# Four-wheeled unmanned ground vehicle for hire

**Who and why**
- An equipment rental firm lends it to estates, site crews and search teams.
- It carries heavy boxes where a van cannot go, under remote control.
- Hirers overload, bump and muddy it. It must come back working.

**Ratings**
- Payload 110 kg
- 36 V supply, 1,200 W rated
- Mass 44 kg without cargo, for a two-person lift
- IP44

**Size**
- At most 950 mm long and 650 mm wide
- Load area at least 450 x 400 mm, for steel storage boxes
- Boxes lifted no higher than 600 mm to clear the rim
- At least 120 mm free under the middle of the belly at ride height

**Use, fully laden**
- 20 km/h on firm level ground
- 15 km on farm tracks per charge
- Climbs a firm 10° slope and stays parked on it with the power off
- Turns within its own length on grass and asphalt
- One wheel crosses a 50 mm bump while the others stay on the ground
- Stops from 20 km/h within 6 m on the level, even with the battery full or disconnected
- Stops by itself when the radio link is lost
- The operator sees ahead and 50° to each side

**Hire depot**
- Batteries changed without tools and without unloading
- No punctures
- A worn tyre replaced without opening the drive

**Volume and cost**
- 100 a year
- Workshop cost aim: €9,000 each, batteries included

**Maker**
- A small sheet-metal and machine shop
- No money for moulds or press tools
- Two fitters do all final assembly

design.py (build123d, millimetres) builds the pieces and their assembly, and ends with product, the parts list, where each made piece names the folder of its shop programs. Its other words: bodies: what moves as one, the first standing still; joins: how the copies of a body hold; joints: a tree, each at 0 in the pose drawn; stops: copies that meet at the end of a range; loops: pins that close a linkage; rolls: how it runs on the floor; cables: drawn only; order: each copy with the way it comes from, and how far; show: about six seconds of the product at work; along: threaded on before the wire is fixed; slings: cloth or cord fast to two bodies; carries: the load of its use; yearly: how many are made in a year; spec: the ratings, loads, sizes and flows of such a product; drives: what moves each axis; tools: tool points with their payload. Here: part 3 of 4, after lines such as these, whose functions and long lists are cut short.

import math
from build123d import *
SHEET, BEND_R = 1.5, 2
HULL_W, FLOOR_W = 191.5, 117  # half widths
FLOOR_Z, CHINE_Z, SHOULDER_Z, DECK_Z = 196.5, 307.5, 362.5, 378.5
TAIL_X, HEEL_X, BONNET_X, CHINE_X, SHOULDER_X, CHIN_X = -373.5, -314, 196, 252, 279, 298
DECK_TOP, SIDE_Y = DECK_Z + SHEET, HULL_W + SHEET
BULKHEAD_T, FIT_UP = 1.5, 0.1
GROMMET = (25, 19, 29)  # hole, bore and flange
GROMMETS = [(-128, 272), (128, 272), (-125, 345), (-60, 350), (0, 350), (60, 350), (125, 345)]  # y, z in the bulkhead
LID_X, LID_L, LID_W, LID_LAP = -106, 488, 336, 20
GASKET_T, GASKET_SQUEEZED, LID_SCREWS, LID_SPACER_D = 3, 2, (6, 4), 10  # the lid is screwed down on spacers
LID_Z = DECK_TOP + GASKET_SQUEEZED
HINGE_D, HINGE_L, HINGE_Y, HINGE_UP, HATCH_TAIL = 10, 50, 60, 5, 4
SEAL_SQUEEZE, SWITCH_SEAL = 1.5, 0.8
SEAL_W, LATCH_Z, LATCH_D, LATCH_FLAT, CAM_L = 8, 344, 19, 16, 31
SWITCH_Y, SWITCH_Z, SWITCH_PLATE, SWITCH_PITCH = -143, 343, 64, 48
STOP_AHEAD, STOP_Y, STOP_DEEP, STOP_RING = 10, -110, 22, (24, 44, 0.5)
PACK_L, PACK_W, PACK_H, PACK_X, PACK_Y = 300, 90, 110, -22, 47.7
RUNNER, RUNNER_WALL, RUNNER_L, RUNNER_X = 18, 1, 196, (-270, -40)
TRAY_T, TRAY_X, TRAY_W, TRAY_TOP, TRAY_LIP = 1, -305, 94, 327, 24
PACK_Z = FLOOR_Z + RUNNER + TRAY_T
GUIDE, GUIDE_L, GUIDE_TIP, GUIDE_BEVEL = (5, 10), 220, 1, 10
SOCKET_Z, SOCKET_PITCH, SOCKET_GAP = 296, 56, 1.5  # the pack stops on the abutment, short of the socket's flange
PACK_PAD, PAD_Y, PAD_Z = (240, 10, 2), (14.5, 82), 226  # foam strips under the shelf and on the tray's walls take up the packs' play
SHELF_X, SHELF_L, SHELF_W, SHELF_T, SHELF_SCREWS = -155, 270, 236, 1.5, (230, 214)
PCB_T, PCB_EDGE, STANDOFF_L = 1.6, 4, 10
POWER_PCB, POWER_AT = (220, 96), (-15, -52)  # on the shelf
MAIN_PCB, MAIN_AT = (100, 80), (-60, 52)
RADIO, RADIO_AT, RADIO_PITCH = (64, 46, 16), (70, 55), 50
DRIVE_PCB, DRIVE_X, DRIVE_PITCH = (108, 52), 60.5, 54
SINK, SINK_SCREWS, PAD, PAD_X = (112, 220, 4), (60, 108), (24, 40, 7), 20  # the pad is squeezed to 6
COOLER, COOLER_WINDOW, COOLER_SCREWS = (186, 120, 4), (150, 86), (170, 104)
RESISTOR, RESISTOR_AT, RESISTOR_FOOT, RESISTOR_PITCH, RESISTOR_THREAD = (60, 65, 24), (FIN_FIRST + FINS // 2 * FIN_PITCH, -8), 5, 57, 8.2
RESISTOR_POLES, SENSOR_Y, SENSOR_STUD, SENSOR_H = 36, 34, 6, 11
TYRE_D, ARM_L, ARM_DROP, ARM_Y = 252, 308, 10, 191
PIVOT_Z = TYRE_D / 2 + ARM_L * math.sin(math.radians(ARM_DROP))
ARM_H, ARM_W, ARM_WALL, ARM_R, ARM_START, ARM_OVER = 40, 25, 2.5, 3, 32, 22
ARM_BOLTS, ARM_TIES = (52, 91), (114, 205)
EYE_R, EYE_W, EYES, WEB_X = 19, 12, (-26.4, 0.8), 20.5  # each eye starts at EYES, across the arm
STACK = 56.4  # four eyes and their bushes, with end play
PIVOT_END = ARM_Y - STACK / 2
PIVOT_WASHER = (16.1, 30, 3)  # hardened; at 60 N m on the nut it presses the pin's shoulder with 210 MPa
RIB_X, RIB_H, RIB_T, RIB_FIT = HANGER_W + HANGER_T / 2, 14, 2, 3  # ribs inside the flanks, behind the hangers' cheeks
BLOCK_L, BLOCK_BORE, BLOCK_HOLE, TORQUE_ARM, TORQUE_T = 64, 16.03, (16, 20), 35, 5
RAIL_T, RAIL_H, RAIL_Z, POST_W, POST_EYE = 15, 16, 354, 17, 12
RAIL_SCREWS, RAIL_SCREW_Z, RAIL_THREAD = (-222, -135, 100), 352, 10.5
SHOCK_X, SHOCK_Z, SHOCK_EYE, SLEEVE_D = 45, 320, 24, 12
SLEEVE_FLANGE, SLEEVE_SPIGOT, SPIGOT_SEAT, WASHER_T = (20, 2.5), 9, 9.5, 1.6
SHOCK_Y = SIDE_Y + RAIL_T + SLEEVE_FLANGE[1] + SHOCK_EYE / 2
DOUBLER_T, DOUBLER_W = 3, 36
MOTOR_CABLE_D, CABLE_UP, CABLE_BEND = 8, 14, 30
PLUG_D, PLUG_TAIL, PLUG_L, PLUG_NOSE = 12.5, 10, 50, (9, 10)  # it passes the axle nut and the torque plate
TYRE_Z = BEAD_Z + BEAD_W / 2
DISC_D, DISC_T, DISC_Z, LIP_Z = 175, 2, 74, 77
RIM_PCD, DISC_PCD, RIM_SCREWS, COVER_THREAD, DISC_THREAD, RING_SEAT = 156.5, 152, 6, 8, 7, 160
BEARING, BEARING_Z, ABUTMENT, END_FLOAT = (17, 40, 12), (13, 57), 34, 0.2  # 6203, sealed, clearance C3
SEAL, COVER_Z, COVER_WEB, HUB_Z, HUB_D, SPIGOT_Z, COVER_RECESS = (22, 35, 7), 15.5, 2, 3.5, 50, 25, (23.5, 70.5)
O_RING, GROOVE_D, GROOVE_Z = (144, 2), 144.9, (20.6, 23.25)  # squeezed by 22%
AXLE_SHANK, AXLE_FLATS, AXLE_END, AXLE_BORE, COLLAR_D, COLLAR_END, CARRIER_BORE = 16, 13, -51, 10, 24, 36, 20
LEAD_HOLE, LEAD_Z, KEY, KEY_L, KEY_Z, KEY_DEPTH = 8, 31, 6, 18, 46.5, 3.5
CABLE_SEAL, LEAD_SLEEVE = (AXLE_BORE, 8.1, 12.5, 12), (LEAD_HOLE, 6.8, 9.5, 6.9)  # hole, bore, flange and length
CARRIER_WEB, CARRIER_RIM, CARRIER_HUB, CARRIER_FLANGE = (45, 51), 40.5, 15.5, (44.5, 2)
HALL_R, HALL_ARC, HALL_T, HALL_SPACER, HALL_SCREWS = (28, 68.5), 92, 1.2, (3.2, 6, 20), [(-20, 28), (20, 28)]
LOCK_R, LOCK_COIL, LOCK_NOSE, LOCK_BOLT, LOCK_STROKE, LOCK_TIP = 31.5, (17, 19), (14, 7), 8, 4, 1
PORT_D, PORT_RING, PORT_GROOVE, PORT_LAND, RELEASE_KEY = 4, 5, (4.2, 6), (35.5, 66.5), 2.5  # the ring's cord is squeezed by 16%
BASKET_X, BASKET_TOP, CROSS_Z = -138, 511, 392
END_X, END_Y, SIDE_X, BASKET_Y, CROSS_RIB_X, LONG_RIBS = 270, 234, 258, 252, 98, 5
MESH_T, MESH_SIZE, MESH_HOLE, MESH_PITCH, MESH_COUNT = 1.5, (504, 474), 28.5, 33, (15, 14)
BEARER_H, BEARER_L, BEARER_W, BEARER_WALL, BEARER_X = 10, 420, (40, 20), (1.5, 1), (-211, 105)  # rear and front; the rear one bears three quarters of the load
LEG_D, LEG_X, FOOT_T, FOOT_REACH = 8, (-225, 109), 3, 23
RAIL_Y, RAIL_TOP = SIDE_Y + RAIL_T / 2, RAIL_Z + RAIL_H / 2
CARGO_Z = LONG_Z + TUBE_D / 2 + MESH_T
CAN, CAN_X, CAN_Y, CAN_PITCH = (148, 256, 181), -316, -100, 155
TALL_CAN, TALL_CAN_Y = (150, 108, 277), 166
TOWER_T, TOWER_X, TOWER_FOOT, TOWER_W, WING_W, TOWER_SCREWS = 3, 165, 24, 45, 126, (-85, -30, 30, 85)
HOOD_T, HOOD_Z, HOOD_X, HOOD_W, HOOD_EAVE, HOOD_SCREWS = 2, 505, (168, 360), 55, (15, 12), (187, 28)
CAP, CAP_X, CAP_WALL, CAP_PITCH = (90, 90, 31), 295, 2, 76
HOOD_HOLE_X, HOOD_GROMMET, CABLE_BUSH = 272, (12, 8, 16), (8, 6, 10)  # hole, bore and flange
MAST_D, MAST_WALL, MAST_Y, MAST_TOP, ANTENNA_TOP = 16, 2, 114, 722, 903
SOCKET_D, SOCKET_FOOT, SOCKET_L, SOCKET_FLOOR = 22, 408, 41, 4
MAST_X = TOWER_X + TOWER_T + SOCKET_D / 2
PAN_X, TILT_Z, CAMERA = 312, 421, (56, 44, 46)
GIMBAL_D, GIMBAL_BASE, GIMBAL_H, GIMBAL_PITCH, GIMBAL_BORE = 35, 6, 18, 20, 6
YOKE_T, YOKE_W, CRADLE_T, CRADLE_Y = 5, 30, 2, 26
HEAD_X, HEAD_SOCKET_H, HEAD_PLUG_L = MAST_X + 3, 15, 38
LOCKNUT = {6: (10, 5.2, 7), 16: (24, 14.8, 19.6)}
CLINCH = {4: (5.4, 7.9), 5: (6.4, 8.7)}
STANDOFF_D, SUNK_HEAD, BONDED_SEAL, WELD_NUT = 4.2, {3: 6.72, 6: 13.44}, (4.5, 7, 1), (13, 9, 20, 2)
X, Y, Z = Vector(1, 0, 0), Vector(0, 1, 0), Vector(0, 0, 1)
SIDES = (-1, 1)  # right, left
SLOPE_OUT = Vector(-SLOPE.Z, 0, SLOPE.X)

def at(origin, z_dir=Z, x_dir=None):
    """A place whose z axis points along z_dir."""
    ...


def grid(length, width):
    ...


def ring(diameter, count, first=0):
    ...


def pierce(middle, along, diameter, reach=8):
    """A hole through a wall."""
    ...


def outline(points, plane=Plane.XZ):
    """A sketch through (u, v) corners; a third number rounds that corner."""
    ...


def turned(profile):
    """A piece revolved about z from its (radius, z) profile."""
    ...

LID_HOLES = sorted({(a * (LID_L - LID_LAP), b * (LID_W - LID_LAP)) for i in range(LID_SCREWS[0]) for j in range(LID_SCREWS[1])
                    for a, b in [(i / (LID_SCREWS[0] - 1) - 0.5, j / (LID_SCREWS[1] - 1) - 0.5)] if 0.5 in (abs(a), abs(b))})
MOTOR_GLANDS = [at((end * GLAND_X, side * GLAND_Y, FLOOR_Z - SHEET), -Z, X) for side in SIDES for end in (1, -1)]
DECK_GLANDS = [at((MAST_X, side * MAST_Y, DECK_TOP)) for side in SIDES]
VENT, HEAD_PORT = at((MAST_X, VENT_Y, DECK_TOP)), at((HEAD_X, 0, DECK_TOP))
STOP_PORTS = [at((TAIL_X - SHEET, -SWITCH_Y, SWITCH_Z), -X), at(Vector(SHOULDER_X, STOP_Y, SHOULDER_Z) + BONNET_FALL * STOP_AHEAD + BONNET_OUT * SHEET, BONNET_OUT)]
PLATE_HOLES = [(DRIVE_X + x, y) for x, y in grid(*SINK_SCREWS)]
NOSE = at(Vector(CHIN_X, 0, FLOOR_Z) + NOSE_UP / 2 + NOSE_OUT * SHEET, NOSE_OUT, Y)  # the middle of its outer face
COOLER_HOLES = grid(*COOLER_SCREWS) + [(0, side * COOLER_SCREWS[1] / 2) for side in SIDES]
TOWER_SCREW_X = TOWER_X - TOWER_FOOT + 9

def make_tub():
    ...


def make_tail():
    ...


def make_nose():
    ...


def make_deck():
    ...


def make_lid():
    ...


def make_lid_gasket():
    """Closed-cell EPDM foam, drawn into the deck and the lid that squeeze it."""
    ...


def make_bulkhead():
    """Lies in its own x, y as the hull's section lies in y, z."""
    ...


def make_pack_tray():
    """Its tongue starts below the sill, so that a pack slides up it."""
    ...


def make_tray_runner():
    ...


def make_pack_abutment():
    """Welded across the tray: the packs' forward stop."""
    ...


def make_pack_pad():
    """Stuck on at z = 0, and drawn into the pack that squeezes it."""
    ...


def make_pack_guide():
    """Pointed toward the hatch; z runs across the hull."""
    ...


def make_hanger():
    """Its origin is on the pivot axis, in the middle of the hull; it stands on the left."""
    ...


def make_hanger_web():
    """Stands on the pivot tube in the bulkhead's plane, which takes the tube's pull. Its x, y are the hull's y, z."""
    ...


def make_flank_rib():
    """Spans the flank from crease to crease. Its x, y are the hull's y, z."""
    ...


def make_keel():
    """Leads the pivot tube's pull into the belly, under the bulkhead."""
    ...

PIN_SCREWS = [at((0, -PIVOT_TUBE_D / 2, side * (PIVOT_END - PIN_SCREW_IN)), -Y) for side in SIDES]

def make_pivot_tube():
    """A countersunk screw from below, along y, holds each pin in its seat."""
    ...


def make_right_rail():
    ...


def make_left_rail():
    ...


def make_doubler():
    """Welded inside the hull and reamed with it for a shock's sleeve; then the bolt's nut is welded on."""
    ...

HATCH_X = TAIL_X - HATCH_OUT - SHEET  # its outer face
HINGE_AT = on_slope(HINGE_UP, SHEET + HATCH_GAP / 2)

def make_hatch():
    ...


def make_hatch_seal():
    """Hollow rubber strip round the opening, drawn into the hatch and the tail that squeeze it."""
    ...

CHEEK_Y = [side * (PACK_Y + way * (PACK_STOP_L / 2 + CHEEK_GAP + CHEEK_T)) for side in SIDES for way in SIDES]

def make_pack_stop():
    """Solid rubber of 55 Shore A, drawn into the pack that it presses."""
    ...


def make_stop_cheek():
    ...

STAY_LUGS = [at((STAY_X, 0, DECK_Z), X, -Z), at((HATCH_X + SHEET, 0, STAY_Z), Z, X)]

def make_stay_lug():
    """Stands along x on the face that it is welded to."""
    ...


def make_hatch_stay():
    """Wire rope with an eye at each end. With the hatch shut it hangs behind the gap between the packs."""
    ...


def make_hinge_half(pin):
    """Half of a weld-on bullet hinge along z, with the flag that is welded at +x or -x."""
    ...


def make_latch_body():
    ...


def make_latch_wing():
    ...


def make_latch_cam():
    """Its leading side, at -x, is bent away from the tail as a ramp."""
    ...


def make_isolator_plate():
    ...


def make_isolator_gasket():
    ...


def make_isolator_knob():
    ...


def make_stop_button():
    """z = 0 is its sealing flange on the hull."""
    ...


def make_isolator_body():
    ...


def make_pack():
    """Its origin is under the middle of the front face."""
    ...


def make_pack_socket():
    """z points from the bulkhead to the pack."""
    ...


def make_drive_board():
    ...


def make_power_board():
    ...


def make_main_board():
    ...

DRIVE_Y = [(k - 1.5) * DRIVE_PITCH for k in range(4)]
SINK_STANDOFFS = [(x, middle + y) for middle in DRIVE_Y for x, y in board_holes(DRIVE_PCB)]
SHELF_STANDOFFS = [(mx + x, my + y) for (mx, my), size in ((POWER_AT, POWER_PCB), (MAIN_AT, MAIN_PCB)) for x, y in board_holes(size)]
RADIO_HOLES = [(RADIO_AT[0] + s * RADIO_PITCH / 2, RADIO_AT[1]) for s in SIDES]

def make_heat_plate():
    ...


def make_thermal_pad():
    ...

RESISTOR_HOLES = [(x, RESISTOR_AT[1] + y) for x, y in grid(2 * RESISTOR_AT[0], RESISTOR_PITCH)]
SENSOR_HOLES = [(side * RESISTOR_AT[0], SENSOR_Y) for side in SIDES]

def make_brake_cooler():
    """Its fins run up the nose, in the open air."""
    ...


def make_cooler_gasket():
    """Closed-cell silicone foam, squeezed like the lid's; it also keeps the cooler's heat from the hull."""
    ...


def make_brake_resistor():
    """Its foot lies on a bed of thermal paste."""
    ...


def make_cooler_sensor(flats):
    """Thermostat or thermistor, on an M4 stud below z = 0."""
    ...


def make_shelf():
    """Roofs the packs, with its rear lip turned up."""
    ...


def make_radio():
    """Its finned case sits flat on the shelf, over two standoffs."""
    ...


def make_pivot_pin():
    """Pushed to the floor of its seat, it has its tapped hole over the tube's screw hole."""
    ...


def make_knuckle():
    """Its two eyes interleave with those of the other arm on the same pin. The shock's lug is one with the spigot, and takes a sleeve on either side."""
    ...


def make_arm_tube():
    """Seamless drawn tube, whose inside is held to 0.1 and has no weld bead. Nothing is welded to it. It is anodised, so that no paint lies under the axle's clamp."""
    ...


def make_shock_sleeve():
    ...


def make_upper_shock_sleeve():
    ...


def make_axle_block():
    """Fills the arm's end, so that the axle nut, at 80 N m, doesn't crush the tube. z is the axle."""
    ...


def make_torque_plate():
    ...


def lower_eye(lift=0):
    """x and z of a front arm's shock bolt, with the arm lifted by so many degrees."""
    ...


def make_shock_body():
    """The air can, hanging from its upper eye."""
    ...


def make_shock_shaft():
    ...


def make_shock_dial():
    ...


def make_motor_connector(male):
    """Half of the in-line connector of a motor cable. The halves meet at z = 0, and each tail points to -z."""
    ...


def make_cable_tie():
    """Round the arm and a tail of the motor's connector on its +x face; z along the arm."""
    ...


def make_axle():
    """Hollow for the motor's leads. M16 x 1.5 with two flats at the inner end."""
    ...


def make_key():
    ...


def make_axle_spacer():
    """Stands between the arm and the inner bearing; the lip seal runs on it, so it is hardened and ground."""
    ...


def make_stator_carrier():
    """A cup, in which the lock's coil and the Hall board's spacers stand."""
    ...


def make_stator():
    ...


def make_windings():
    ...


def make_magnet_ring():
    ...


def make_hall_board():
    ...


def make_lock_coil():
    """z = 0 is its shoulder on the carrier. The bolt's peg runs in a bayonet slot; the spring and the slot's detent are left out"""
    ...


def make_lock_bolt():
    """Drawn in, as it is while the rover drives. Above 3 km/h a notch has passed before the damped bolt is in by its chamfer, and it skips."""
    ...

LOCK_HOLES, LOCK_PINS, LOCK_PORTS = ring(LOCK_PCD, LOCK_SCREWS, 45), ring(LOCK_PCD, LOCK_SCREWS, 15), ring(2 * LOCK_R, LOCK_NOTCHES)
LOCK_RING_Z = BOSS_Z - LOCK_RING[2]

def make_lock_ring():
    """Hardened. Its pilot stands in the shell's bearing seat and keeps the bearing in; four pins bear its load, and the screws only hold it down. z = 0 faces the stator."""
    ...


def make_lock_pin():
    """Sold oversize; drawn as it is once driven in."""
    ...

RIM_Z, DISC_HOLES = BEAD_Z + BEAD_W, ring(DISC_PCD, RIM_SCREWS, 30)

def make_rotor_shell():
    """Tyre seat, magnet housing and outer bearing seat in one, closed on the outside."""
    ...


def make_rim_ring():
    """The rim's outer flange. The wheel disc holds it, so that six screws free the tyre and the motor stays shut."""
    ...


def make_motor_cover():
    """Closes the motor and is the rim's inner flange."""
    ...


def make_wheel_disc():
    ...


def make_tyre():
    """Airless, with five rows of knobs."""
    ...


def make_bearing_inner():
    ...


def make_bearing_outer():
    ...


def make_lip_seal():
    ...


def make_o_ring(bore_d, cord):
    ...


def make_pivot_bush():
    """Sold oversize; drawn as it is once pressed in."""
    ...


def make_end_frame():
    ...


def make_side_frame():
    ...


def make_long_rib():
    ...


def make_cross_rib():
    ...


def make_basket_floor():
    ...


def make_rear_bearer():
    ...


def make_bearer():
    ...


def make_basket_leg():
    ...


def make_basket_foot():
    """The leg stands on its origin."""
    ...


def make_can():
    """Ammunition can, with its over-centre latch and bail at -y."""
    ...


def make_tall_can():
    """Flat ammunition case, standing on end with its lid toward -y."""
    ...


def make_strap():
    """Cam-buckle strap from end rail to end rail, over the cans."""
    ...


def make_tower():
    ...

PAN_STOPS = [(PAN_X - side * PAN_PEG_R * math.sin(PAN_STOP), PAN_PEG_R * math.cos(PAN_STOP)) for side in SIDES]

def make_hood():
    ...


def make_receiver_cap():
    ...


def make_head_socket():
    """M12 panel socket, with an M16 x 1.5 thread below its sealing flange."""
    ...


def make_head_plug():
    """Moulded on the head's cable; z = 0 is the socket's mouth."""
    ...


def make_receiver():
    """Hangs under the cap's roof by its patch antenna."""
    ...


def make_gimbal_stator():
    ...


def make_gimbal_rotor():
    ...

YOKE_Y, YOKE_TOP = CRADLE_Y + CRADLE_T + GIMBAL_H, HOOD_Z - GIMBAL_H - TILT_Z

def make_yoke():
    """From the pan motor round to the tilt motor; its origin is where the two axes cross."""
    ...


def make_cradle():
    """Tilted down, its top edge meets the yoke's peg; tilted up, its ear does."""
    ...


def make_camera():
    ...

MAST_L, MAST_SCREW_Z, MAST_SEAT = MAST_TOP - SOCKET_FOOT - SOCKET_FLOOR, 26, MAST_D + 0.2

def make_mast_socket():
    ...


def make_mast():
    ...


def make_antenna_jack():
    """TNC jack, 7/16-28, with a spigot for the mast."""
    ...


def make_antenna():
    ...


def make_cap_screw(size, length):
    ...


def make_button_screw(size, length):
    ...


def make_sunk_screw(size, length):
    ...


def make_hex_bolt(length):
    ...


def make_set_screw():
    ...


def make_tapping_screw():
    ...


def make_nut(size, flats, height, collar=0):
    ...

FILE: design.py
def make_weld_nut():
    """M8, with a flange."""
    flats, height, flange, thickness = WELD_NUT
    with BuildPart() as nut:
        add(make_nut(8, flats, height))
        add(make_washer(8, flange, thickness))
    return nut.part


def make_washer(bore_d, outer_d, thickness):
    return turned([(bore_d / 2, 0), (outer_d / 2, 0), (outer_d / 2, thickness), (bore_d / 2, thickness)])


def make_clinch_nut(size):
    shank, body = CLINCH[size]
    return turned([(size / 2, -0.9), (shank / 2, -0.9), (shank / 2, 0), (body / 2, 0), (body / 2, 2), (size / 2, 2)])


def make_blind_nut():
    """Self-clinching, M5, closed at its end."""
    shank, body = CLINCH[5]  # the sheet flows into a groove of the shank
    return turned([(2.5, -0.9), (shank / 2, -0.9), (shank / 2, 0), (body / 2, 0), (body / 2, 2.7), (3.1, 2.7), (3.1, 10), (0, 10), (0, 8), (2.5, 7.5)])


def make_vent():
    with BuildPart() as vent:
        revolve(outline([(3, -8), (6, -8), (6, 3), (8, 3), (8, 7, 1.5), (0, 7), (0, 3), (3, 3)]), Axis.Z)
        with BuildSketch():
            RegularPolygon(8, 6, major_radius=False)
            Circle(3, mode=Mode.SUBTRACT)
        extrude(amount=3)
    return vent.part

def make_cable_bush(hole, bore_d, flange_d, length):
    """A rubber sleeve below z = 0, larger than its hole, with its flange above."""
    r = hole / 2 + 0.2
    return turned([(bore_d / 2, -length), (r, -length), (r, 0), (flange_d / 2, 0), (flange_d / 2, 1), (bore_d / 2, 1)])


def make_gland(size, flats, height, cable):
    with BuildPart() as gland:
        revolve(outline([(0, -8), (size / 2, -8), (size / 2, 7), (flats / 2 + 1, 7), (flats / 2 + 1, height - 5), (size / 2 - 1, height), (0, height)]), Axis.Z)
        with BuildSketch():
            RegularPolygon(flats / 2, 6, major_radius=False)
        extrude(amount=5)
        pierce((0, 0, 0), Z, cable, 2 * height)
    return gland.part


def make_grommet(hole, bore_d, flange_d, panel):
    """The panel lies below z = 0."""
    with BuildPart() as grommet:
        with Locations((0, 0, 1), (0, 0, -panel - 1)):
            Cylinder(flange_d / 2, 2)
        fillet(grommet.edges(), 0.8)
        with Locations((0, 0, -panel / 2)):
            Cylinder(hole / 2, panel)
        pierce((0, 0, 0), Z, bore_d)
        fillet([e for e in grommet.edges().filter_by(GeomType.CIRCLE) if abs(e.radius - bore_d / 2) < 0.01], 0.4)
    return grommet.part


# ---------------------------------------------------------------- places

CORNERS = [(side, end) for side in SIDES for end in (1, -1)]
CORNER_NAMES = ["right front", "right rear", "left front", "left rear"]
ARMS = [Pos(0, side * ARM_Y, PIVOT_Z) * Rot(0, 0, 90 - 90 * end) * Rot(0, ARM_DROP, 0) for side, end in CORNERS]
OUTBOARD = [side * end for side, end in CORNERS]  # along each arm's own y
AXLES = [arm * at((ARM_L, out * ARM_W / 2, 0), Y * out) for arm, out in zip(ARMS, OUTBOARD)]
TYRES = [at(axle.position + Y * side * TYRE_Z, Y * side) for axle, (side, _) in zip(AXLES, CORNERS)]
LOCKS = [axle * Pos(LOCK_R, 0, CARRIER_WEB[0]) for axle in AXLES]
CONNECTORS = [arm * at((sum(ARM_TIES) / 2, -out * (ARM_W + PLUG_D) / 2, CABLE_UP), X) for arm, out in zip(ARMS, OUTBOARD)]
UPPER_EYES = [at((end * SHOCK_X, side * SHOCK_Y, SHOCK_Z), Y * side) for side, end in CORNERS]
LOWER_EYES = [at((end * lower_eye().X, side * SHOCK_Y, lower_eye().Z), Y * side) for side, end in CORNERS]
SHOCKS = [at(top.position, top.position - foot.position, Y.cross(top.position - foot.position)) for top, foot in zip(UPPER_EYES, LOWER_EYES)]
PIVOT_TUBE = at((0, 0, PIVOT_Z), -Y)
PINS = [at((0, side * PIVOT_END, PIVOT_Z), Y * side, -Z) for side in SIDES]
DOUBLERS = [at((end * SHOCK_X, side * HULL_W, SHOCK_Z), -Y * side, X * side) for side, end in CORNERS]
HINGES = [at(HINGE_AT + Y * side * HINGE_Y, Y * side, -SLOPE_OUT) for side in SIDES]
LATCH, SWITCH = at((HATCH_X, 0, LATCH_Z), -X, -Y), at((TAIL_X - SHEET - SWITCH_SEAL, SWITCH_Y, SWITCH_Z), -X, -Y)
SOCKETS = [at((-BULKHEAD_T / 2, side * PACK_Y, SOCKET_Z), -X) for side in SIDES]
SHELF, HEAT_PLATE, BASKET = Pos(SHELF_X, 0, TRAY_TOP), Pos(DRIVE_X, 0, FLOOR_Z), Pos(BASKET_X, 0, 0)
DRIVES = [HEAT_PLATE * Pos(0, DRIVE_Y[k], STANDOFF_L) for k in (1, 0, 2, 3)]
POWER, MAIN = SHELF * Pos(*POWER_AT, STANDOFF_L), SHELF * Pos(*MAIN_AT, STANDOFF_L)
FEET = [at((x, side * RAIL_Y, RAIL_TOP), Z, X * end) for side in SIDES for x, end in zip(LEG_X, (-1, 1))]
MASTS = [Pos(MAST_X, side * MAST_Y, 0) for side in SIDES]
EYE = Pos(PAN_X, 0, TILT_Z)
PAN, TILT = at((PAN_X, 0, HOOD_Z), -Z), EYE * at((0, YOKE_Y, 0), -Y)
FLIP = Rot(180, 0, 0)
COOLER_BACK = NOSE * Pos(0, 0, GASKET_SQUEEZED)
RESISTORS = [COOLER_BACK * Pos(side * RESISTOR_AT[0], RESISTOR_AT[1], 0) * FLIP for side in SIDES]
SENSORS = [COOLER_BACK * Pos(x, y, 0) * FLIP for x, y in SENSOR_HOLES]
PACK_PADS = [at((SHELF_X, side * y, TRAY_TOP), -Z) for side in SIDES for y in PAD_Y] + [at((SHELF_X, side * TRAY_W, PAD_Z), -Y * side) for side in SIDES]
GIMBAL_HOLES = [side * GIMBAL_PITCH / 2 for side in SIDES]
HALL_Z, RECEIVER_Z = CARRIER_WEB[0] - HALL_SPACER[2] - HALL_T, HOOD_Z + HOOD_T + CAP[2] - CAP_WALL - 0.5

if __name__ == "__main__":
    knuckle, arm_tube, block, torque_plate, bush, tie = make_knuckle(), make_arm_tube(), make_axle_block(), make_torque_plate(), make_pivot_bush(), make_cable_tie()
    shock_body, shock_shaft, dial, sleeve, pin = make_shock_body(), make_shock_shaft(), make_shock_dial(), make_shock_sleeve(), make_pivot_pin()
    axle, key, spacer, carrier, stator, windings, hall = make_axle(), make_key(), make_axle_spacer(), make_stator_carrier(), make_stator(), make_windings(), make_hall_board()
    shell, magnets, cover, disc, tyre, inner, outer, lip_seal = make_rotor_shell(), make_magnet_ring(), make_motor_cover(), make_wheel_disc(), make_tyre(), make_bearing_inner(), make_bearing_outer(), make_lip_seal()
    hanger, runner, doubler, stop, pack, socket, drive, pad = make_hanger(), make_tray_runner(), make_doubler(), make_pack_stop(), make_pack(), make_pack_socket(), make_drive_board(), make_thermal_pad()
    hanger_web, flank_rib, rim_ring, lock_ring, lock_coil, lock_bolt = make_hanger_web(), make_flank_rib(), make_rim_ring(), make_lock_ring(), make_lock_coil(), make_lock_bolt()
    motor_plug, motor_socket, hall_spacer = make_motor_connector(True), make_motor_connector(False), make_washer(*HALL_SPACER)
    resistor, cheek, pack_pad, upper_sleeve, lock_pin = make_brake_resistor(), make_stop_cheek(), make_pack_pad(), make_upper_shock_sleeve(), make_lock_pin()
    port_seal, m5x12 = make_o_ring(2 * LOCK_R - PORT_RING, PORT_RING), make_button_screw(5, 12)
    hinge_pin, hinge_barrel, gimbal_stator, gimbal_rotor = make_hinge_half(True), make_hinge_half(False), make_gimbal_stator(), make_gimbal_rotor()
    end_frame, side_frame, long_rib, cross_rib, leg, foot = make_end_frame(), make_side_frame(), make_long_rib(), make_cross_rib(), make_basket_leg(), make_basket_foot()
    mast_socket, mast, jack, antenna, can, tall_can = make_mast_socket(), make_mast(), make_antenna_jack(), make_antenna(), make_can(), make_tall_can()
    m3x6, m3x10, m3x25, m4x6, m4x8, m4x10, m4x12, m5x8, m5x10 = (make_button_screw(*size) for size in ((3, 6), (3, 10), (3, 25), (4, 6), (4, 8), (4, 10), (4, 12), (5, 8), (5, 10)))
    m4x16, m6x20, m6x35, m8x50, m8x60 = make_button_screw(4, 16), *(make_cap_screw(*size) for size in ((6, 20), (6, 35), (8, 50), (8, 60)))
    sunk3, sunk6, set_screw, tapping, hex_bolt = make_sunk_screw(3, 8), make_sunk_screw(6, 12), make_set_screw(), make_tapping_screw(), make_hex_bolt(30)
    nut6, nut16, weld_nut, washer6 = make_nut(6, *LOCKNUT[6]), make_nut(16, *LOCKNUT[16]), make_weld_nut(), make_washer(6.4, 12, WASHER_T)
    blind_nut, lid_spacer, bonded_seal, o_ring, lug = make_blind_nut(), make_washer(5.3, LID_SPACER_D, GASKET_SQUEEZED), make_washer(*BONDED_SEAL), make_o_ring(*O_RING), make_stay_lug()
    cable_bush, cable_seal, lead_sleeve = make_cable_bush(*CABLE_BUSH, HOOD_T), make_cable_bush(*CABLE_SEAL), make_cable_bush(*LEAD_SLEEVE)
    washer8, washer16, clinch4, clinch5, standoff = make_washer(8.4, 16, WASHER_T), make_washer(*PIVOT_WASHER), make_clinch_nut(4), make_clinch_nut(5), make_washer(3, STANDOFF_D, STANDOFF_L)
    gland16, gland12, gland_nut16, gland_nut12, grommet = make_gland(16, 19, 23, MOTOR_CABLE_D + 0.2), make_gland(12, 15, 21, 6.2), make_nut(16, 22, 5), make_nut(12, 17, 4), make_grommet(*GROMMET, BULKHEAD_T)
    stop_button, stop_nut, stop_ring = make_stop_button(), make_nut(16, 20, 3), make_washer(*STOP_RING)
    both_ways = (Location(), Rot(0, 0, 180))
    assembly = Compound(children=[
        Location() * make_tub(),  # Tub-1
        Location() * make_tail(),  # Tail-1
        Location() * make_nose(),  # Nose-1
        Location() * make_deck(),  # Deck-1
        at((-BULKHEAD_T / 2, 0, 0), X) * make_bulkhead(),  # Bulkhead-1
        Location() * make_pack_tray(),  # Pack tray-1
        *[at((x, 0, FLOOR_Z + RUNNER / 2), Y) * runner for x in RUNNER_X],  # Tray runner
        at((TRAY_X, 0, PACK_Z + GUIDE[1] / 2), -Y) * make_pack_guide(),  # Pack guide-1
        at((PACK_X + RUNNER / 2, 0, PACK_Z + RUNNER / 2), Y) * make_pack_abutment(),  # Pack abutment-1
        *[place * pack_pad for place in PACK_PADS],  # Pack pad
        *[Pos(0, 0, PIVOT_Z) * turn * hanger for turn in both_ways[::-1]],  # Hanger
        *[turn * at((0, 0, 0), X) * hanger_web for turn in both_ways[::-1]],  # Hanger web
        *[at((end * RIB_X, 0, 0), X * side, Y * side) * flank_rib for end in SIDES for side in SIDES],  # Flank rib
        Pos(0, 0, FLOOR_Z - 2 * SHEET) * make_keel(),  # Keel-1
        PIVOT_TUBE * make_pivot_tube(),  # Pivot tube-1
        Pos(LID_X, 0, (DECK_TOP + LID_Z - GASKET_T) / 2) * make_lid_gasket(),  # Lid gasket-1
        *[Pos(LID_X + x, y, DECK_TOP) * lid_spacer for x, y in LID_HOLES],  # Lid spacer
        Pos(LID_X, 0, LID_Z) * make_lid(),  # Lid-1
        *[Pos(LID_X + x, y, LID_Z + SHEET) * m5x10 for x, y in LID_HOLES],  # Lid screw
        *[at((x, y, DECK_Z), -Z) * blind_nut for x, y in [(LID_X + x, y) for x, y in LID_HOLES] + [(TOWER_SCREW_X, y) for y in TOWER_SCREWS]],  # Deck nut
        at((0, -SIDE_Y, 0), -Y) * make_right_rail(),  # Right rail-1
        at((0, SIDE_Y, 0), -Y) * make_left_rail(),  # Left rail-1
        *[place * doubler for place in DOUBLERS],  # Doubler
        *[at((x, side * HULL_W, RAIL_SCREW_Z), -Y * side) * m5x10 for side in SIDES for x in RAIL_SCREWS],  # Rail screw
        *[place * Pos(0, 0, -SHEET) * FLIP * gland16 for place in MOTOR_GLANDS],  # Motor gland
        *[place * gland_nut16 for place in MOTOR_GLANDS],  # Motor gland nut
        *[place * gland12 for place in DECK_GLANDS],  # Deck gland
        VENT * make_vent(),  # Vent-1
        *[place * Pos(0, 0, -SHEET) * FLIP * gland_nut12 for place in (*DECK_GLANDS, VENT)],  # Deck gland nut
        HEAD_PORT * Pos(0, 0, -SHEET) * FLIP * make_nut(16, 20, 4),  # Head socket nut-1
        HEAD_PORT * make_head_socket(),  # Head socket-1
        HEAD_PORT * Pos(0, 0, HEAD_SOCKET_H) * make_head_plug(),  # Head plug-1
        *[place * stop_ring for place in STOP_PORTS],  # Stop ring
        *[place * stop_button for place in STOP_PORTS],  # Stop button
        *[place * Pos(0, 0, -SHEET) * FLIP * stop_nut for place in STOP_PORTS],  # Stop nut
        *[at((BULKHEAD_T / 2, y, z), X) * grommet for y, z in GROMMETS],  # Grommet
        Location() * make_hatch(),  # Hatch-1
        Location() * make_hatch_seal(),  # Hatch seal-1
        *[at((0, side * PACK_Y, 0), -Y) * stop for side in SIDES],  # Pack stop
        *[at((0, y, 0), -Y) * cheek for y in CHEEK_Y],  # Stop cheek
        *[place * lug for place in STAY_LUGS],  # Stay lug
        Location() * make_hatch_stay(),  # Hatch stay-1
        *[place * hinge_pin for place in HINGES],  # Hinge pin
        *[place * hinge_barrel for place in HINGES],  # Hinge barrel
        LATCH * make_latch_body(),  # Latch body-1
        LATCH * Pos(0, 0, -SHEET) * FLIP * make_nut(LATCH_D, 24, 4),  # Latch nut-1
        LATCH * make_latch_wing(),  # Latch wing-1
        LATCH * Pos(0, 0, -16.5) * make_latch_cam(),  # Latch cam-1
        LATCH * Pos(0, 0, -16.5) * FLIP * m4x8,  # Cam screw-1
        SWITCH * make_isolator_plate(),  # Isolator plate-1
        SWITCH * make_isolator_knob(),  # Isolator knob-1
        SWITCH * make_isolator_gasket(),  # Isolator gasket-1
        SWITCH * Pos(0, 0, -SHEET - SWITCH_SEAL) * make_isolator_body(),  # Isolator body-1
        *[SWITCH * Pos(x, y, 4.5) * m4x16 for x, y in grid(SWITCH_PITCH, SWITCH_PITCH)],  # Isolator screw
        *[Pos(PACK_X, side * PACK_Y, PACK_Z) * pack for side in SIDES],  # Battery pack
        *[place * socket for place in SOCKETS],  # Pack socket
        *[place * Pos(side * SOCKET_PITCH / 2, 0, -BULKHEAD_T) * FLIP * m4x12 for place in SOCKETS for side in SIDES],  # Socket screw
        HEAT_PLATE * make_heat_plate(),  # Heat plate-1
        *[HEAT_PLATE * Pos(x, y, 0) * standoff for x, y in SINK_STANDOFFS],  # Plate standoff
        *[place * Pos(PAD_X, 0, (SINK[2] - STANDOFF_L - PAD[2]) / 2) * pad for place in DRIVES],  # Thermal pad
        *[place * drive for place in DRIVES],  # Drive board
        *[HEAT_PLATE * Pos(x, y, STANDOFF_L + PCB_T) * m3x6 for x, y in SINK_STANDOFFS],  # Drive screw
        *[at((x, y, FLOOR_Z - SHEET), -Z) * bonded_seal for x, y in PLATE_HOLES],  # Bonded seal
        *[at((x, y, FLOOR_Z - SHEET - BONDED_SEAL[2]), -Z) * m4x8 for x, y in PLATE_HOLES],  # Plate screw
        *[NOSE * Pos(x, y, -SHEET) * FLIP * blind_nut for x, y in COOLER_HOLES],  # Nose nut
        NOSE * Pos(0, 0, (GASKET_SQUEEZED - GASKET_T) / 2) * make_cooler_gasket(),  # Cooler gasket-1
        *[NOSE * Pos(x, y, 0) * lid_spacer for x, y in COOLER_HOLES],  # Cooler spacer
        COOLER_BACK * make_brake_cooler(),  # Brake cooler-1
        *[COOLER_BACK * Pos(x, y, COOLER[2]) * m5x12 for x, y in COOLER_HOLES],  # Cooler screw
        *[place * resistor for place in RESISTORS],  # Brake resistor
        *[COOLER_BACK * Pos(x, y, -RESISTOR_FOOT) * FLIP * m4x12 for x, y in RESISTOR_HOLES],  # Resistor screw
        SENSORS[0] * make_cooler_sensor(14),  # Cooler thermostat-1
        SENSORS[1] * make_cooler_sensor(8),  # Cooler thermistor-1
        SHELF * make_shelf(),  # Shelf-1
        *[SHELF * Pos(x, y, 0) * standoff for x, y in SHELF_STANDOFFS + RADIO_HOLES],  # Shelf standoff
        POWER * make_power_board(),  # Power board-1
        MAIN * make_main_board(),  # Main board-1
        SHELF * Pos(*RADIO_AT, SHELF_T) * make_radio(),  # Radio-1
        *[SHELF * Pos(x, y, STANDOFF_L + PCB_T) * m3x6 for x, y in SHELF_STANDOFFS],  # Board screw
        *[SHELF * Pos(x, y, STANDOFF_L + 1) * m3x6 for x, y in RADIO_HOLES],  # Radio screw
        *[SHELF * Pos(x, y, -TRAY_T) * FLIP * clinch4 for x, y in grid(*SHELF_SCREWS)],  # Tray nut
        *[SHELF * Pos(x, y, SHELF_T) * m4x6 for x, y in grid(*SHELF_SCREWS)],  # Shelf screw
        *[place * pin for place in PINS],  # Pivot pin
        *[PIVOT_TUBE * place * sunk6 for place in PIN_SCREWS[::-1]],  # Pin screw
        *[place * Pos(0, 0, STACK) * washer16 for place in PINS],  # Pivot washer
        *[place * Pos(0, 0, STACK + PIVOT_WASHER[2]) * nut16 for place in PINS],  # Pivot nut
        *[arm * knuckle for arm in ARMS],  # Knuckle
        *[arm * at((0, y, 0), Y * way) * bush for arm in ARMS for y, way in ((EYES[0], -1), (EYES[1] + EYE_W, 1))],  # Pivot bush
        *[arm * arm_tube for arm in ARMS],  # Arm tube
        *[arm * at((x, out * ARM_W / 2, 0), Y * out) * m6x35 for arm, out in zip(ARMS, OUTBOARD) for x in ARM_BOLTS],  # Arm bolt
        *[arm * at((x, -out * ARM_W / 2, 0), -Y * out) * nut6 for arm, out in zip(ARMS, OUTBOARD) for x in ARM_BOLTS],  # Arm nut
        *[place * FLIP * motor_plug for place in CONNECTORS],  # Motor plug
        *[place * motor_socket for place in CONNECTORS],  # Motor socket
        *[arm * at((x, 0, 0), -X * out, -Y * out) * tie for arm, out in zip(ARMS, OUTBOARD) for x in ARM_TIES],  # Cable tie
        *[place * Pos(0, 0, -ARM_W / 2) * block for place in AXLES],  # Axle block
        *[place * Pos(0, 0, -ARM_W - TORQUE_T) * torque_plate for place in AXLES],  # Torque plate
        *[place * Pos(-TORQUE_ARM, 0, -ARM_W - TORQUE_T) * FLIP * m6x20 for place in AXLES],  # Torque screw
        *[place * Pos(0, 0, -ARM_W - TORQUE_T) * FLIP * nut16 for place in AXLES],  # Axle nut
        *[place * shock_body for place in SHOCKS],  # Shock body
        *[place * shock_shaft for place in SHOCKS],  # Shock shaft
        *[place * at((19, 0, -21), X) * dial for place in SHOCKS],  # Shock dial
        *[place * upper_sleeve for place in UPPER_EYES],  # Upper shock sleeve
        *[place * sleeve for place in LOWER_EYES],  # Shock sleeve
        *[place * Pos(0, 0, SHOCK_EYE / 2) * washer8 for place in UPPER_EYES + LOWER_EYES],  # Shock washer
        *[place * Pos(0, 0, SHOCK_EYE / 2 + WASHER_T) * m8x60 for place in UPPER_EYES],  # Upper shock bolt
        *[place * Pos(0, 0, SHOCK_EYE / 2 + WASHER_T) * m8x50 for place in LOWER_EYES],  # Lower shock bolt
        *[place * Pos(0, 0, DOUBLER_T) * weld_nut for place in DOUBLERS],  # Shock nut
        *[place * axle for place in AXLES],  # Axle
        *[place * at((0, CARRIER_BORE / 2 - KEY_DEPTH, KEY_Z), Y, Z) * key for place in AXLES],  # Key
        *[place * Pos(0, 0, AXLE_END) * FLIP * cable_seal for place in AXLES],  # Cable seal
        *[place * at((0, COLLAR_D / 2, LEAD_Z), Y) * lead_sleeve for place in AXLES],  # Lead sleeve
        *[place * spacer for place in AXLES],  # Axle spacer
        *[place * carrier for place in AXLES],  # Stator carrier
        *[place * stator for place in AXLES],  # Stator
        *[place * windings for place in AXLES],  # Windings
        *[place * Pos(0, 0, HALL_Z) * hall for place in AXLES],  # Hall board
        *[place * Pos(x, y, HALL_Z + HALL_T) * hall_spacer for place in AXLES for x, y in HALL_SCREWS],  # Hall spacer
        *[place * Pos(x, y, HALL_Z) * FLIP * m3x25 for place in AXLES for x, y in HALL_SCREWS],  # Hall screw
        *[place * lock_coil for place in LOCKS],  # Lock coil
        *[place * lock_bolt for place in LOCKS],  # Lock bolt
        *[place * Pos(0, 0, LOCK_RING_Z) * lock_ring for place in AXLES],  # Lock ring
        *[place * Pos(x, y, LOCK_RING_Z) * FLIP * sunk3 for place in AXLES for x, y in LOCK_HOLES],  # Lock screw
        *[place * Pos(x, y, LOCK_RING_Z + 0.2) * lock_pin for place in AXLES for x, y in LOCK_PINS],  # Lock pin
        *[place * Pos(0, 0, DISC_Z - PORT_GROOVE[1] / 2) * port_seal for place in AXLES],  # Port seal
        *[place * Pos(0, 0, z) * inner for place in AXLES for z in BEARING_Z],  # Bearing inner ring
        *[place * Pos(0, 0, z) * outer for place in AXLES for z in BEARING_Z],  # Bearing outer ring
        *[place * shell for place in AXLES],  # Rotor shell
        *[place * magnets for place in AXLES],  # Magnet ring
        *[place * cover for place in AXLES],  # Motor cover
        *[place * Pos(0, 0, sum(GROOVE_Z) / 2) * o_ring for place in AXLES],  # Cover seal
        *[place * Pos(0, 0, HUB_Z + 0.5) * lip_seal for place in AXLES],  # Lip seal
        *[place * tyre for place in TYRES],  # Tyre
        *[place * rim_ring for place in AXLES],  # Rim ring
        *[place * Pos(0, 0, DISC_Z) * disc for place in AXLES],  # Wheel disc
        *[place * Pos(x, y, COVER_Z) * FLIP * m4x10 for place in AXLES for x, y in ring(RIM_PCD, RIM_SCREWS)],  # Cover screw
        *[place * Pos(x, y, DISC_Z + DISC_T) * sunk3 for place in AXLES for x, y in DISC_HOLES],  # Disc screw
        *[BASKET * turn * end_frame for turn in both_ways],  # End frame
        *[BASKET * turn * side_frame for turn in both_ways],  # Side frame
        *[BASKET * Pos(0, END_Y * (2 * (k + 1) / (LONG_RIBS + 1) - 1), 0) * long_rib for k in range(LONG_RIBS)],  # Long rib
        *[BASKET * Pos(end * CROSS_RIB_X, 0, 0) * cross_rib for end in SIDES],  # Cross rib
        BASKET * Pos(0, 0, CARGO_Z - MESH_T) * make_basket_floor(),  # Basket floor-1
        Pos(BEARER_X[0], 0, CROSS_Z) * make_rear_bearer(),  # Rear bearer-1

        Pos(BEARER_X[1], 0, CROSS_Z) * make_bearer(),  # Bearer-1
        *[place * Pos(0, 0, FOOT_T) * leg for place in FEET],  # Basket leg
        *[place * foot for place in FEET],  # Basket foot
        *[place * Pos(FOOT_REACH, 0, FOOT_T) * washer6 for place in FEET],  # Foot washer
        *[place * Pos(FOOT_REACH, 0, FOOT_T + WASHER_T) * hex_bolt for place in FEET],  # Foot bolt
        *[place * Pos(FOOT_REACH, 0, -RAIL_H) * FLIP * nut6 for place in FEET],  # Foot nut
        Location() * make_tower(),  # Tower-1
        *[Pos(TOWER_SCREW_X, y, DECK_TOP + TOWER_T) * m5x10 for y in TOWER_SCREWS],  # Tower screw
        Pos(0, 0, HOOD_Z) * make_hood(),  # Hood-1
        *[Pos(HOOD_SCREWS[0], side * HOOD_SCREWS[1], HOOD_Z + HOOD_T) * m5x8 for side in SIDES],  # Hood screw
        *[Pos(HOOD_SCREWS[0], side * HOOD_SCREWS[1], HOOD_Z - TOWER_T) * FLIP * clinch5 for side in SIDES],  # Hood nut
        *[at((x, y, HOOD_Z + HOOD_T), -Z) * standoff for x, y in PAN_STOPS],  # Pan stop
        Pos(HOOD_HOLE_X, 0, HOOD_Z + HOOD_T) * make_grommet(*HOOD_GROMMET, HOOD_T),  # Hood grommet-1
        *[place * cable_bush for place in (PAN * Pos(0, 0, -HOOD_T) * FLIP, TILT * Pos(0, 0, GIMBAL_H + CRADLE_T))],  # Cable bush
        Pos(CAP_X, 0, HOOD_Z + HOOD_T) * make_receiver_cap(),  # Receiver cap-1
        Pos(CAP_X, 0, RECEIVER_Z) * make_receiver(),  # Receiver-1
        *[Pos(CAP_X + x, y, HOOD_Z) * FLIP * tapping for x, y in grid(CAP_PITCH, CAP_PITCH)],  # Cap screw
        *[place * gimbal_stator for place in (PAN, TILT)],  # Gimbal stator
        *[place * gimbal_rotor for place in (PAN, TILT)],  # Gimbal rotor
        EYE * make_yoke(),  # Yoke-1
        EYE * make_cradle(),  # Cradle-1
        EYE * make_camera(),  # Camera-1
        *[PAN * Pos(x, 0, -HOOD_T) * FLIP * m3x6 for x in GIMBAL_HOLES],  # Pan screw
        *[place * m3x10 for x in GIMBAL_HOLES for place in (PAN * Pos(x, 0, GIMBAL_H + YOKE_T), TILT * Pos(x, 0, -YOKE_T) * FLIP)],  # Yoke screw
        *[TILT * Pos(x, 0, GIMBAL_H + CRADLE_T) * m3x6 for x in GIMBAL_HOLES],  # Cradle screw
        *[EYE * at((-CAMERA[0] / 2 - CRADLE_T, y, 0), -X) * m3x6 for y in GIMBAL_HOLES],  # Camera screw
        *[place * Pos(0, 0, SOCKET_FOOT) * mast_socket for place in MASTS],  # Mast socket
        *[place * at((MAST_D / 2 + 4, 0, SOCKET_FOOT + MAST_SCREW_Z), X) * set_screw for place in MASTS],  # Mast screw
        *[place * Pos(0, 0, SOCKET_FOOT + SOCKET_FLOOR) * mast for place in MASTS],  # Mast
        *[place * Pos(0, 0, MAST_TOP) * jack for place in MASTS],  # Antenna jack
        *[place * Pos(0, 0, MAST_TOP) * antenna for place in MASTS],  # Antenna
        *[Pos(CAN_X + k * CAN_PITCH, CAN_Y, CARGO_Z) * can for k in range(3)],  # Ammunition can
        *[Pos(CAN_X + k * CAN_PITCH, TALL_CAN_Y, CARGO_Z) * tall_can for k in range(3)],  # Tall can
        Location() * make_strap(),  # Cargo strap-1
    ])

# ---------------------------------------------------------------- product


def copies(name, count, first=1):
    return [f"{name}-{k}" for k in range(first, first + count)]


def share(name, k, each=1):
    """The copies of a piece that belong to corner or side k."""
    return copies(name, each, k * each + 1)


def put(names, way=None, travel=40, **more):
    step = {"put": [names] if isinstance(names, str) else names, **more}
    return {**step, "from": list(way), "travel": travel} if way is not None else step


def lead(names, *moves):
    """A step with several straight moves, from the place outward."""
    return put(names, path=[list(move) for move in moves])


def group(name, *steps):
    return {"group": name, "steps": list(steps)}


def made(name, material, finish, **more):
    return {name: {"folder": name.lower().replace(" ", "_"), "material": material, "finish": finish, **more}}


def bought(name, what, material=None, finish=None, grams=None, **more):
    facts = {"material": material, "finish": finish, "grams": grams}
    return {name: {"bought": what, **{k: v for k, v in facts.items() if v}, **more}}


def thread(size, pitch, start, end, male=False):
    return {"male": male, "d": size, "pitch": pitch, "from": list(start), "to": list(end)}


GALVANISED, STEEL, S355, ALUMINIUM, SHEET_ALUMINIUM = "galvanised steel DX51D", "mild steel S235", "structural steel S355", "aluminium 6061-T6", "aluminium 5052-H32"
COAT, BLACK, OLIVE, ANODISED = "#2b2e2d paint", "#1d1f21 paint", "#3d4738 paint", "black anodised"
MOTOR = "frameless outer-rotor hub motor 148 x 30, 27 slots, 30 magnets, 36 V 300 W, 0.6 N m/A, 20 A rated, 55 A peak"
LOCK = "locking solenoid 17 x 19 with a sprung, air-damped 8 mm bolt, stroke 4, push-and-turn manual release, nose M14 x 1, 12 V 4 W to pull, 1 W to hold, with plug"
SHOCK = "air shock (gas spring with oil damper) 131 x 21, eyes 12, with negative air chamber, 0.15 to 4 kN by pressure"
ISOLATOR = "rotary DC isolator switch 63 A 48 V, 2-pole, plate 64 x 64, IP65"
GIMBAL = "brushless gimbal motor 35 x 18, hollow shaft, with encoder and driver, 12 V 4 W"
LATCH_UNIT, HINGE_UNIT = "quarter-turn wing latch 19 x 16, IP65, with detent", "weld-on bullet hinge 10 x 50, steel, with weld flags"

PIECES = {
    **made("Tub", GALVANISED, COAT), **made("Tail", GALVANISED, COAT), **made("Nose", GALVANISED, COAT), **made("Deck", GALVANISED, COAT), **made("Hatch", GALVANISED, COAT),
    **made("Bulkhead", STEEL, COAT), **made("Pack tray", GALVANISED, COAT), **made("Tray runner", STEEL, COAT), **made("Pack guide", STEEL, COAT),
    **made("Keel", GALVANISED, COAT), **made("Hanger", STEEL, COAT), **made("Hanger web", STEEL, COAT), **made("Flank rib", STEEL, COAT),
    **made("Pivot tube", S355, COAT), **made("Lid", SHEET_ALUMINIUM, COAT), **made("Lid gasket", "foam", "black rubber"),
    **made("Right rail", ALUMINIUM, COAT), **made("Left rail", ALUMINIUM, COAT), **made("Doubler", STEEL, COAT), **made("Pack stop", "rubber EPDM", "black rubber"), **made("Stay lug", STEEL, COAT),
    **made("Pack abutment", STEEL, COAT), **made("Stop cheek", STEEL, COAT), **made("Brake cooler", "aluminium 6063-T6", ANODISED), **made("Cooler gasket", "foam", "black rubber"),
    **made("Heat plate", SHEET_ALUMINIUM, "aluminium"), **made("Thermal pad", "silicone", "light blue rubber"), **made("Shelf", SHEET_ALUMINIUM, "aluminium"),
    **made("Drive board", "FR4", "green"), **made("Power board", "FR4", "green"), **made("Main board", "FR4", "green"), **made("Hall board", "FR4", "green"),
    **made("Pivot pin", "alloy steel 42CrMo4", "zinc steel"), **made("Knuckle", "aluminium 7075-T6", COAT), **made("Arm tube", ALUMINIUM, ANODISED),
    **made("Shock sleeve", "alloy steel 42CrMo4", "zinc steel"), **made("Upper shock sleeve", "alloy steel 42CrMo4", "zinc steel"),
    **made("Lock ring", "alloy steel 42CrMo4", "blackened steel"), **made("Rim ring", ALUMINIUM, BLACK), **made("Axle block", ALUMINIUM, ANODISED),
    **made("Torque plate", "wear steel 450 HB", "blackened steel"), **made("Axle", "alloy steel 42CrMo4", "zinc steel"), **made("Axle spacer", "stainless steel 420", "stainless steel"),
    **made("Stator carrier", ALUMINIUM, "aluminium"), **made("Rotor shell", ALUMINIUM, BLACK), **made("Motor cover", ALUMINIUM, BLACK), **made("Wheel disc", SHEET_ALUMINIUM, COAT),
    **made("End frame", S355, COAT), **made("Side frame", S355, COAT), **made("Long rib", S355, COAT), **made("Cross rib", S355, COAT), **made("Basket floor", S355, COAT),
    **made("Rear bearer", S355, COAT), **made("Bearer", S355, COAT), **made("Basket leg", S355, COAT), **made("Basket foot", STEEL, COAT),
    **made("Tower", SHEET_ALUMINIUM, COAT), **made("Hood", SHEET_ALUMINIUM, COAT), **made("Mast socket", ALUMINIUM, COAT), **made("Mast", ALUMINIUM, BLACK),
    **made("Receiver cap", "PA12", "black plastic"), **made("Yoke", "PA12", "black plastic"), **made("Cradle", SHEET_ALUMINIUM, BLACK),
    **bought("Stator", MOTOR, "laminated silicon steel", "steel", 1045), **bought("Windings", MOTOR, "copper", "copper", 520),
    **bought("Magnet ring", MOTOR, "steel ring with neodymium magnets", "nickel", 580),
    **bought("Lock coil", LOCK, "steel and copper", "nickel", 22, threads=[thread(LOCK_NOSE[0], 1, (0, 0, 0), (0, 0, LOCK_NOSE[1]), True)]), **bought("Lock bolt", LOCK, "hardened steel", "steel", 11),
    **bought("Lock pin", "slotted spring pin ISO 8752 4 x 12, heavy duty", "spring steel", "blackened steel", 0.7), **bought("Port seal", "ORING 58x5"),
    **bought("Hall spacer", "spacer sleeve 3.2 x 6 x 20, aluminium", "aluminium", "aluminium", 1.1),
    **bought("Motor plug", "keyed in-line motor plug 12.5, 3 + 7 poles, 25 A rated, 60 A peak, IP66", "TPU over brass", "black plastic", 11),
    **bought("Motor socket", "keyed in-line motor socket 12.5, 3 + 7 poles, 25 A rated, 60 A peak, IP66", "TPU over brass", "black plastic", 11),
    **bought("Brake resistor", "thick-film power resistor 1.3 ohm 2 kW on a heat sink, 60 x 65, screw terminals", "ceramic on a metal foot, in a moulded case", "black plastic", 120),
    **bought("Cooler thermostat", "bimetal thermostat, opens at 100 C, M4 stud, with leads", "brass", "nickel", 8, threads=[thread(4, 0.7, (0, 0, 0), (0, 0, -SENSOR_STUD), True)]),
    **bought("Cooler thermistor", "NTC thermistor 10k, M4 stud, with leads", "brass", "nickel", 4, threads=[thread(4, 0.7, (0, 0, 0), (0, 0, -SENSOR_STUD), True)]),
    **bought("Pack pad", "self-adhesive foam strip 10 x 2 with a slip film, 240 long", "foam", "black rubber", 1),
    **bought("Tyre", "airless off-road tyre 10 x 2.75-6.5, 80 kg", "rubber NR", "#2a2826 rubber", 950),
    **bought("Bearing inner ring", "BEARING 6203"), **bought("Bearing outer ring", "BEARING 6203"),
    **bought("Lip seal", "rotary shaft seal 22 x 35 x 7, type AS, nbr", "rubber NBR", "black rubber", 9), **bought("Key", "parallel key DIN6885 A 6 x 6 x 18, steel C45", "steel C45", "steel", 4.7),
    **bought("Pivot bush", "flanged plain bush 20 x 23 x 11.5, flange 30, plastic", "filled pa6 with solid lubricant", "dark grey plastic", 2.3),
    **bought("Pivot washer", "hardened thrust washer 16.1 x 30 x 3, 45 HRC", "steel C45", "zinc steel", 12),
    **bought("Shock body", SHOCK, "aluminium", "#1f1d1a paint", 140), **bought("Shock shaft", SHOCK, "aluminium", "#1f1d1a paint", 70), **bought("Shock dial", SHOCK, "aluminium", "#c8203a paint", 4),
    **bought("Cable tie", "cable tie 4.8 x 200, nylon, 220 N", "PA6", "black plastic", 1, flexible=True),
    **bought("Battery pack", "lithium-ion battery pack 36 V 20 Ah 720 Wh, 10S4P 21700, with protection board, hot-swap switch and thermistor", "PC-ABS V0", "dark grey plastic", 3700),
    **bought("Pack socket", "keyed, floating blind-mate battery connector 2 + 5 poles, 60 V 50 A", "PA6-GF30 V0", "black plastic", 35, threads=[thread(4, 0.7, (s * SOCKET_PITCH / 2, 0, 0), (s * SOCKET_PITCH / 2, 0, 12)) for s in SIDES]),
    **bought("Isolator plate", ISOLATOR, "PC", "#e8b010 plastic", 35), **bought("Isolator gasket", "panel gasket 64 x 64 x 1 for a rotary switch, EPDM", "rubber EPDM", "black rubber", 4),
    **bought("Isolator knob", ISOLATOR, "PA6", "#c81818 plastic", 20),
    **bought("Stop button", "emergency stop button M16 x 1, head 30, latching, pull to release, 1 opening contact, with sealing ring, IP65", "PA6", "#c81818 plastic", 25, threads=[thread(16, 1, (0, 0, 0), (0, 0, -8), True)]),
    **bought("Stop nut", "panel nut M16 x 1", "steel", "zinc steel", 3, threads=[thread(16, 1, (0, 0, 0), (0, 0, 3))]),
    **bought("Stop ring", "self-adhesive yellow ring 24 x 44 x 0.5 for a stop button", "PC", "#e8b010 plastic", 0.6),
    **bought("Isolator body", ISOLATOR, "PA6 V0", "black plastic", 170, threads=[thread(4, 0.7, (x, y, 0), (x, y, -12)) for x, y in grid(SWITCH_PITCH, SWITCH_PITCH)]),
    **bought("Latch body", LATCH_UNIT, "zinc", COAT, 25, threads=[thread(LATCH_D, 1, (0, 0, 0), (0, 0, -10), True)]),
    **bought("Latch wing", LATCH_UNIT, "zinc", COAT, 35, threads=[thread(4, 0.7, (0, 0, -16.4), (0, 0, -6.4))]),
    **bought("Latch nut", "panel nut M19 x 1", "steel", "zinc steel", 6, threads=[thread(LATCH_D, 1, (0, 0, 0), (0, 0, 4))]), **bought("Latch cam", "latch cam 31 x 3 with a 5 mm lead-in ramp, square 5.6", "steel", "zinc steel", 18),
    **bought("Hinge pin", HINGE_UNIT, STEEL, COAT, 18.5), **bought("Hinge barrel", HINGE_UNIT, STEEL, COAT, 10.6),
    **bought("Hatch seal", "self-adhesive hollow D-profile door seal 8 x 12, EPDM", "rubber EPDM", "black rubber", 30),
    **bought("Motor gland", "sealed nylon cable gland M16 x 1.5 for cables of 4.5 to 10 mm", "PA6", "black plastic", 6.4, threads=[thread(16, 1.5, (0, 0, 0), (0, 0, -8), True)]),
    **bought("Motor gland nut", "gland locknut M16 x 1.5, nylon", "PA6", "black plastic", 1.3, threads=[thread(16, 1.5, (0, 0, 0), (0, 0, 5))]),
    **bought("Deck gland", "sealed nylon cable gland M12 x 1.5 for cables of 3.5 to 7 mm", "PA6", "black plastic", 4, threads=[thread(12, 1.5, (0, 0, 0), (0, 0, -8), True)]),
    **bought("Deck gland nut", "flat weld nut M12 x 1.5, steel", STEEL, "steel", 4.5, threads=[thread(12, 1.5, (0, 0, 0), (0, 0, 4))]),
    **bought("Head socket nut", "flat weld nut M16 x 1.5, steel", STEEL, "steel", 5, threads=[thread(16, 1.5, (0, 0, 0), (0, 0, 4))]),
    **bought("Shock nut", "flanged weld nut M8, class 10", STEEL, "steel", 10, threads=[thread(8, 1.25, (0, 0, 0), (0, 0, WELD_NUT[1]))]),
    **bought("Head socket", "sealed circular connector M12 A, 17 pins, panel, front mount M16 x 1.5, with leads, 30 V 1.5 A", "brass", "nickel", 14,
             threads=[thread(16, 1.5, (0, 0, 0), (0, 0, -8), True), thread(12, 1, (0, 0, HEAD_SOCKET_H), (0, 0, HEAD_SOCKET_H - 9))]),
    **bought("Head plug", "sealed circular plug M12 A, 17 pins, moulded on its cable, 30 V 1.5 A", "TPU over brass", "black plastic", 14, threads=[thread(12, 1, (0, 0, 0), (0, 0, -8), True)]),
    **bought("Vent", "membrane vent M12 x 1.5 with sealing ring, nylon, IP68", "PA6", "black plastic", 2, threads=[thread(12, 1.5, (0, 0, 0), (0, 0, -8), True)]),
    **bought("Grommet", "rubber grommet for a 25 mm hole, 25 x 19, 1.5 mm panel", "rubber", "black rubber", 3, flexible=True),
    **bought("Hood grommet", "rubber grommet for a 12 mm hole, 12 x 8, 2 mm panel", "rubber", "black rubber", 1, flexible=True),
    **bought("Cable bush", "cable bush for an 8 mm hole, bore 6, EPDM", "rubber EPDM", "black rubber", 0.1),
    **bought("Cable seal", "cable sealing sleeve for a 10 mm bore, cable 8 mm, EPDM", "rubber EPDM", "black rubber", 0.5),
    **bought("Lead sleeve", "cable bush for an 8 mm hole, bore 6.8, silicone", "silicone", "white rubber", 0.2),
    **bought("Cover seal", "ORING 144x2"), **bought("Bonded seal", "bonded seal M4, 4.5 x 7 x 1, nitrile", "steel with a nitrile lip", "zinc steel", 0.2),
    **bought("Lid spacer", "spacer washer 5.3 x 10 x 2, aluminium", "aluminium", "aluminium", 0.3),
    **bought("Deck nut", "self-clinching blind nut M5, closed end", "steel", "zinc steel", 1.8, threads=[thread(5, 0.8, (0, 0, -0.9), (0, 0, 7.5))]),
    **bought("Hatch stay", "wire rope lanyard 2 x 245 with two eyes, stainless, 2 kN", "stainless steel wire rope", "stainless steel", 6, flexible=True),
    **bought("Radio", "two-channel mesh radio module 2.2 to 2.7 GHz, 12 V 11 W, in a finned case", "aluminium", "black paint", 80),
    **bought("Receiver", "GNSS receiver and compass with patch antenna, 5 V 0.4 W", "ceramic on FR4", "light grey", 40),
    **bought("Camera", "zoom camera block, full HD, 12 V 3 W, IP65", "aluminium", BLACK, 160, threads=[thread(3, 0.5, (-CAMERA[0] / 2, y, 0), (6 - CAMERA[0] / 2, y, 0)) for y in GIMBAL_HOLES]),
    **bought("Gimbal stator", GIMBAL, "aluminium", BLACK, 28, threads=[thread(3, 0.5, (x, 0, 0), (x, 0, GIMBAL_BASE - 0.5)) for x in GIMBAL_HOLES]),
    **bought("Gimbal rotor", GIMBAL, "aluminium", BLACK, 24, threads=[thread(3, 0.5, (x, 0, GIMBAL_H), (x, 0, GIMBAL_H - 6)) for x in GIMBAL_HOLES]),
    **bought("Antenna jack", "TNC jack 50 ohm with spigot 12", "brass", "nickel", 18, threads=[thread(11.1, 0.907, (0, 0, 4), (0, 0, 13), True)]),
    **bought("Antenna", "gooseneck whip antenna 2.2 to 2.7 GHz, 5 dBi, TNC", "TPU over brass", "black plastic", 45, threads=[thread(11.1, 0.907, (0, 0, 4), (0, 0, 14))]),
    **bought("Ammunition can", "steel ammunition can, empty", "steel", OLIVE, 2200, prop=True), **bought("Tall can", "flat steel ammunition case, empty", "steel", OLIVE, 1600, prop=True),
    **bought("Cargo strap", "cam-buckle cargo strap 22 mm", "polyester webbing", "black fabric", 120, flexible=True),
    **bought("Disc screw", "ISO10642 M3x8", finish="blackened steel"), **bought("Torque screw", "ISO4762 M6x20", finish="blackened steel"),
    **bought("Axle nut", "ISO10511 M16x1.5", finish="blackened steel"),
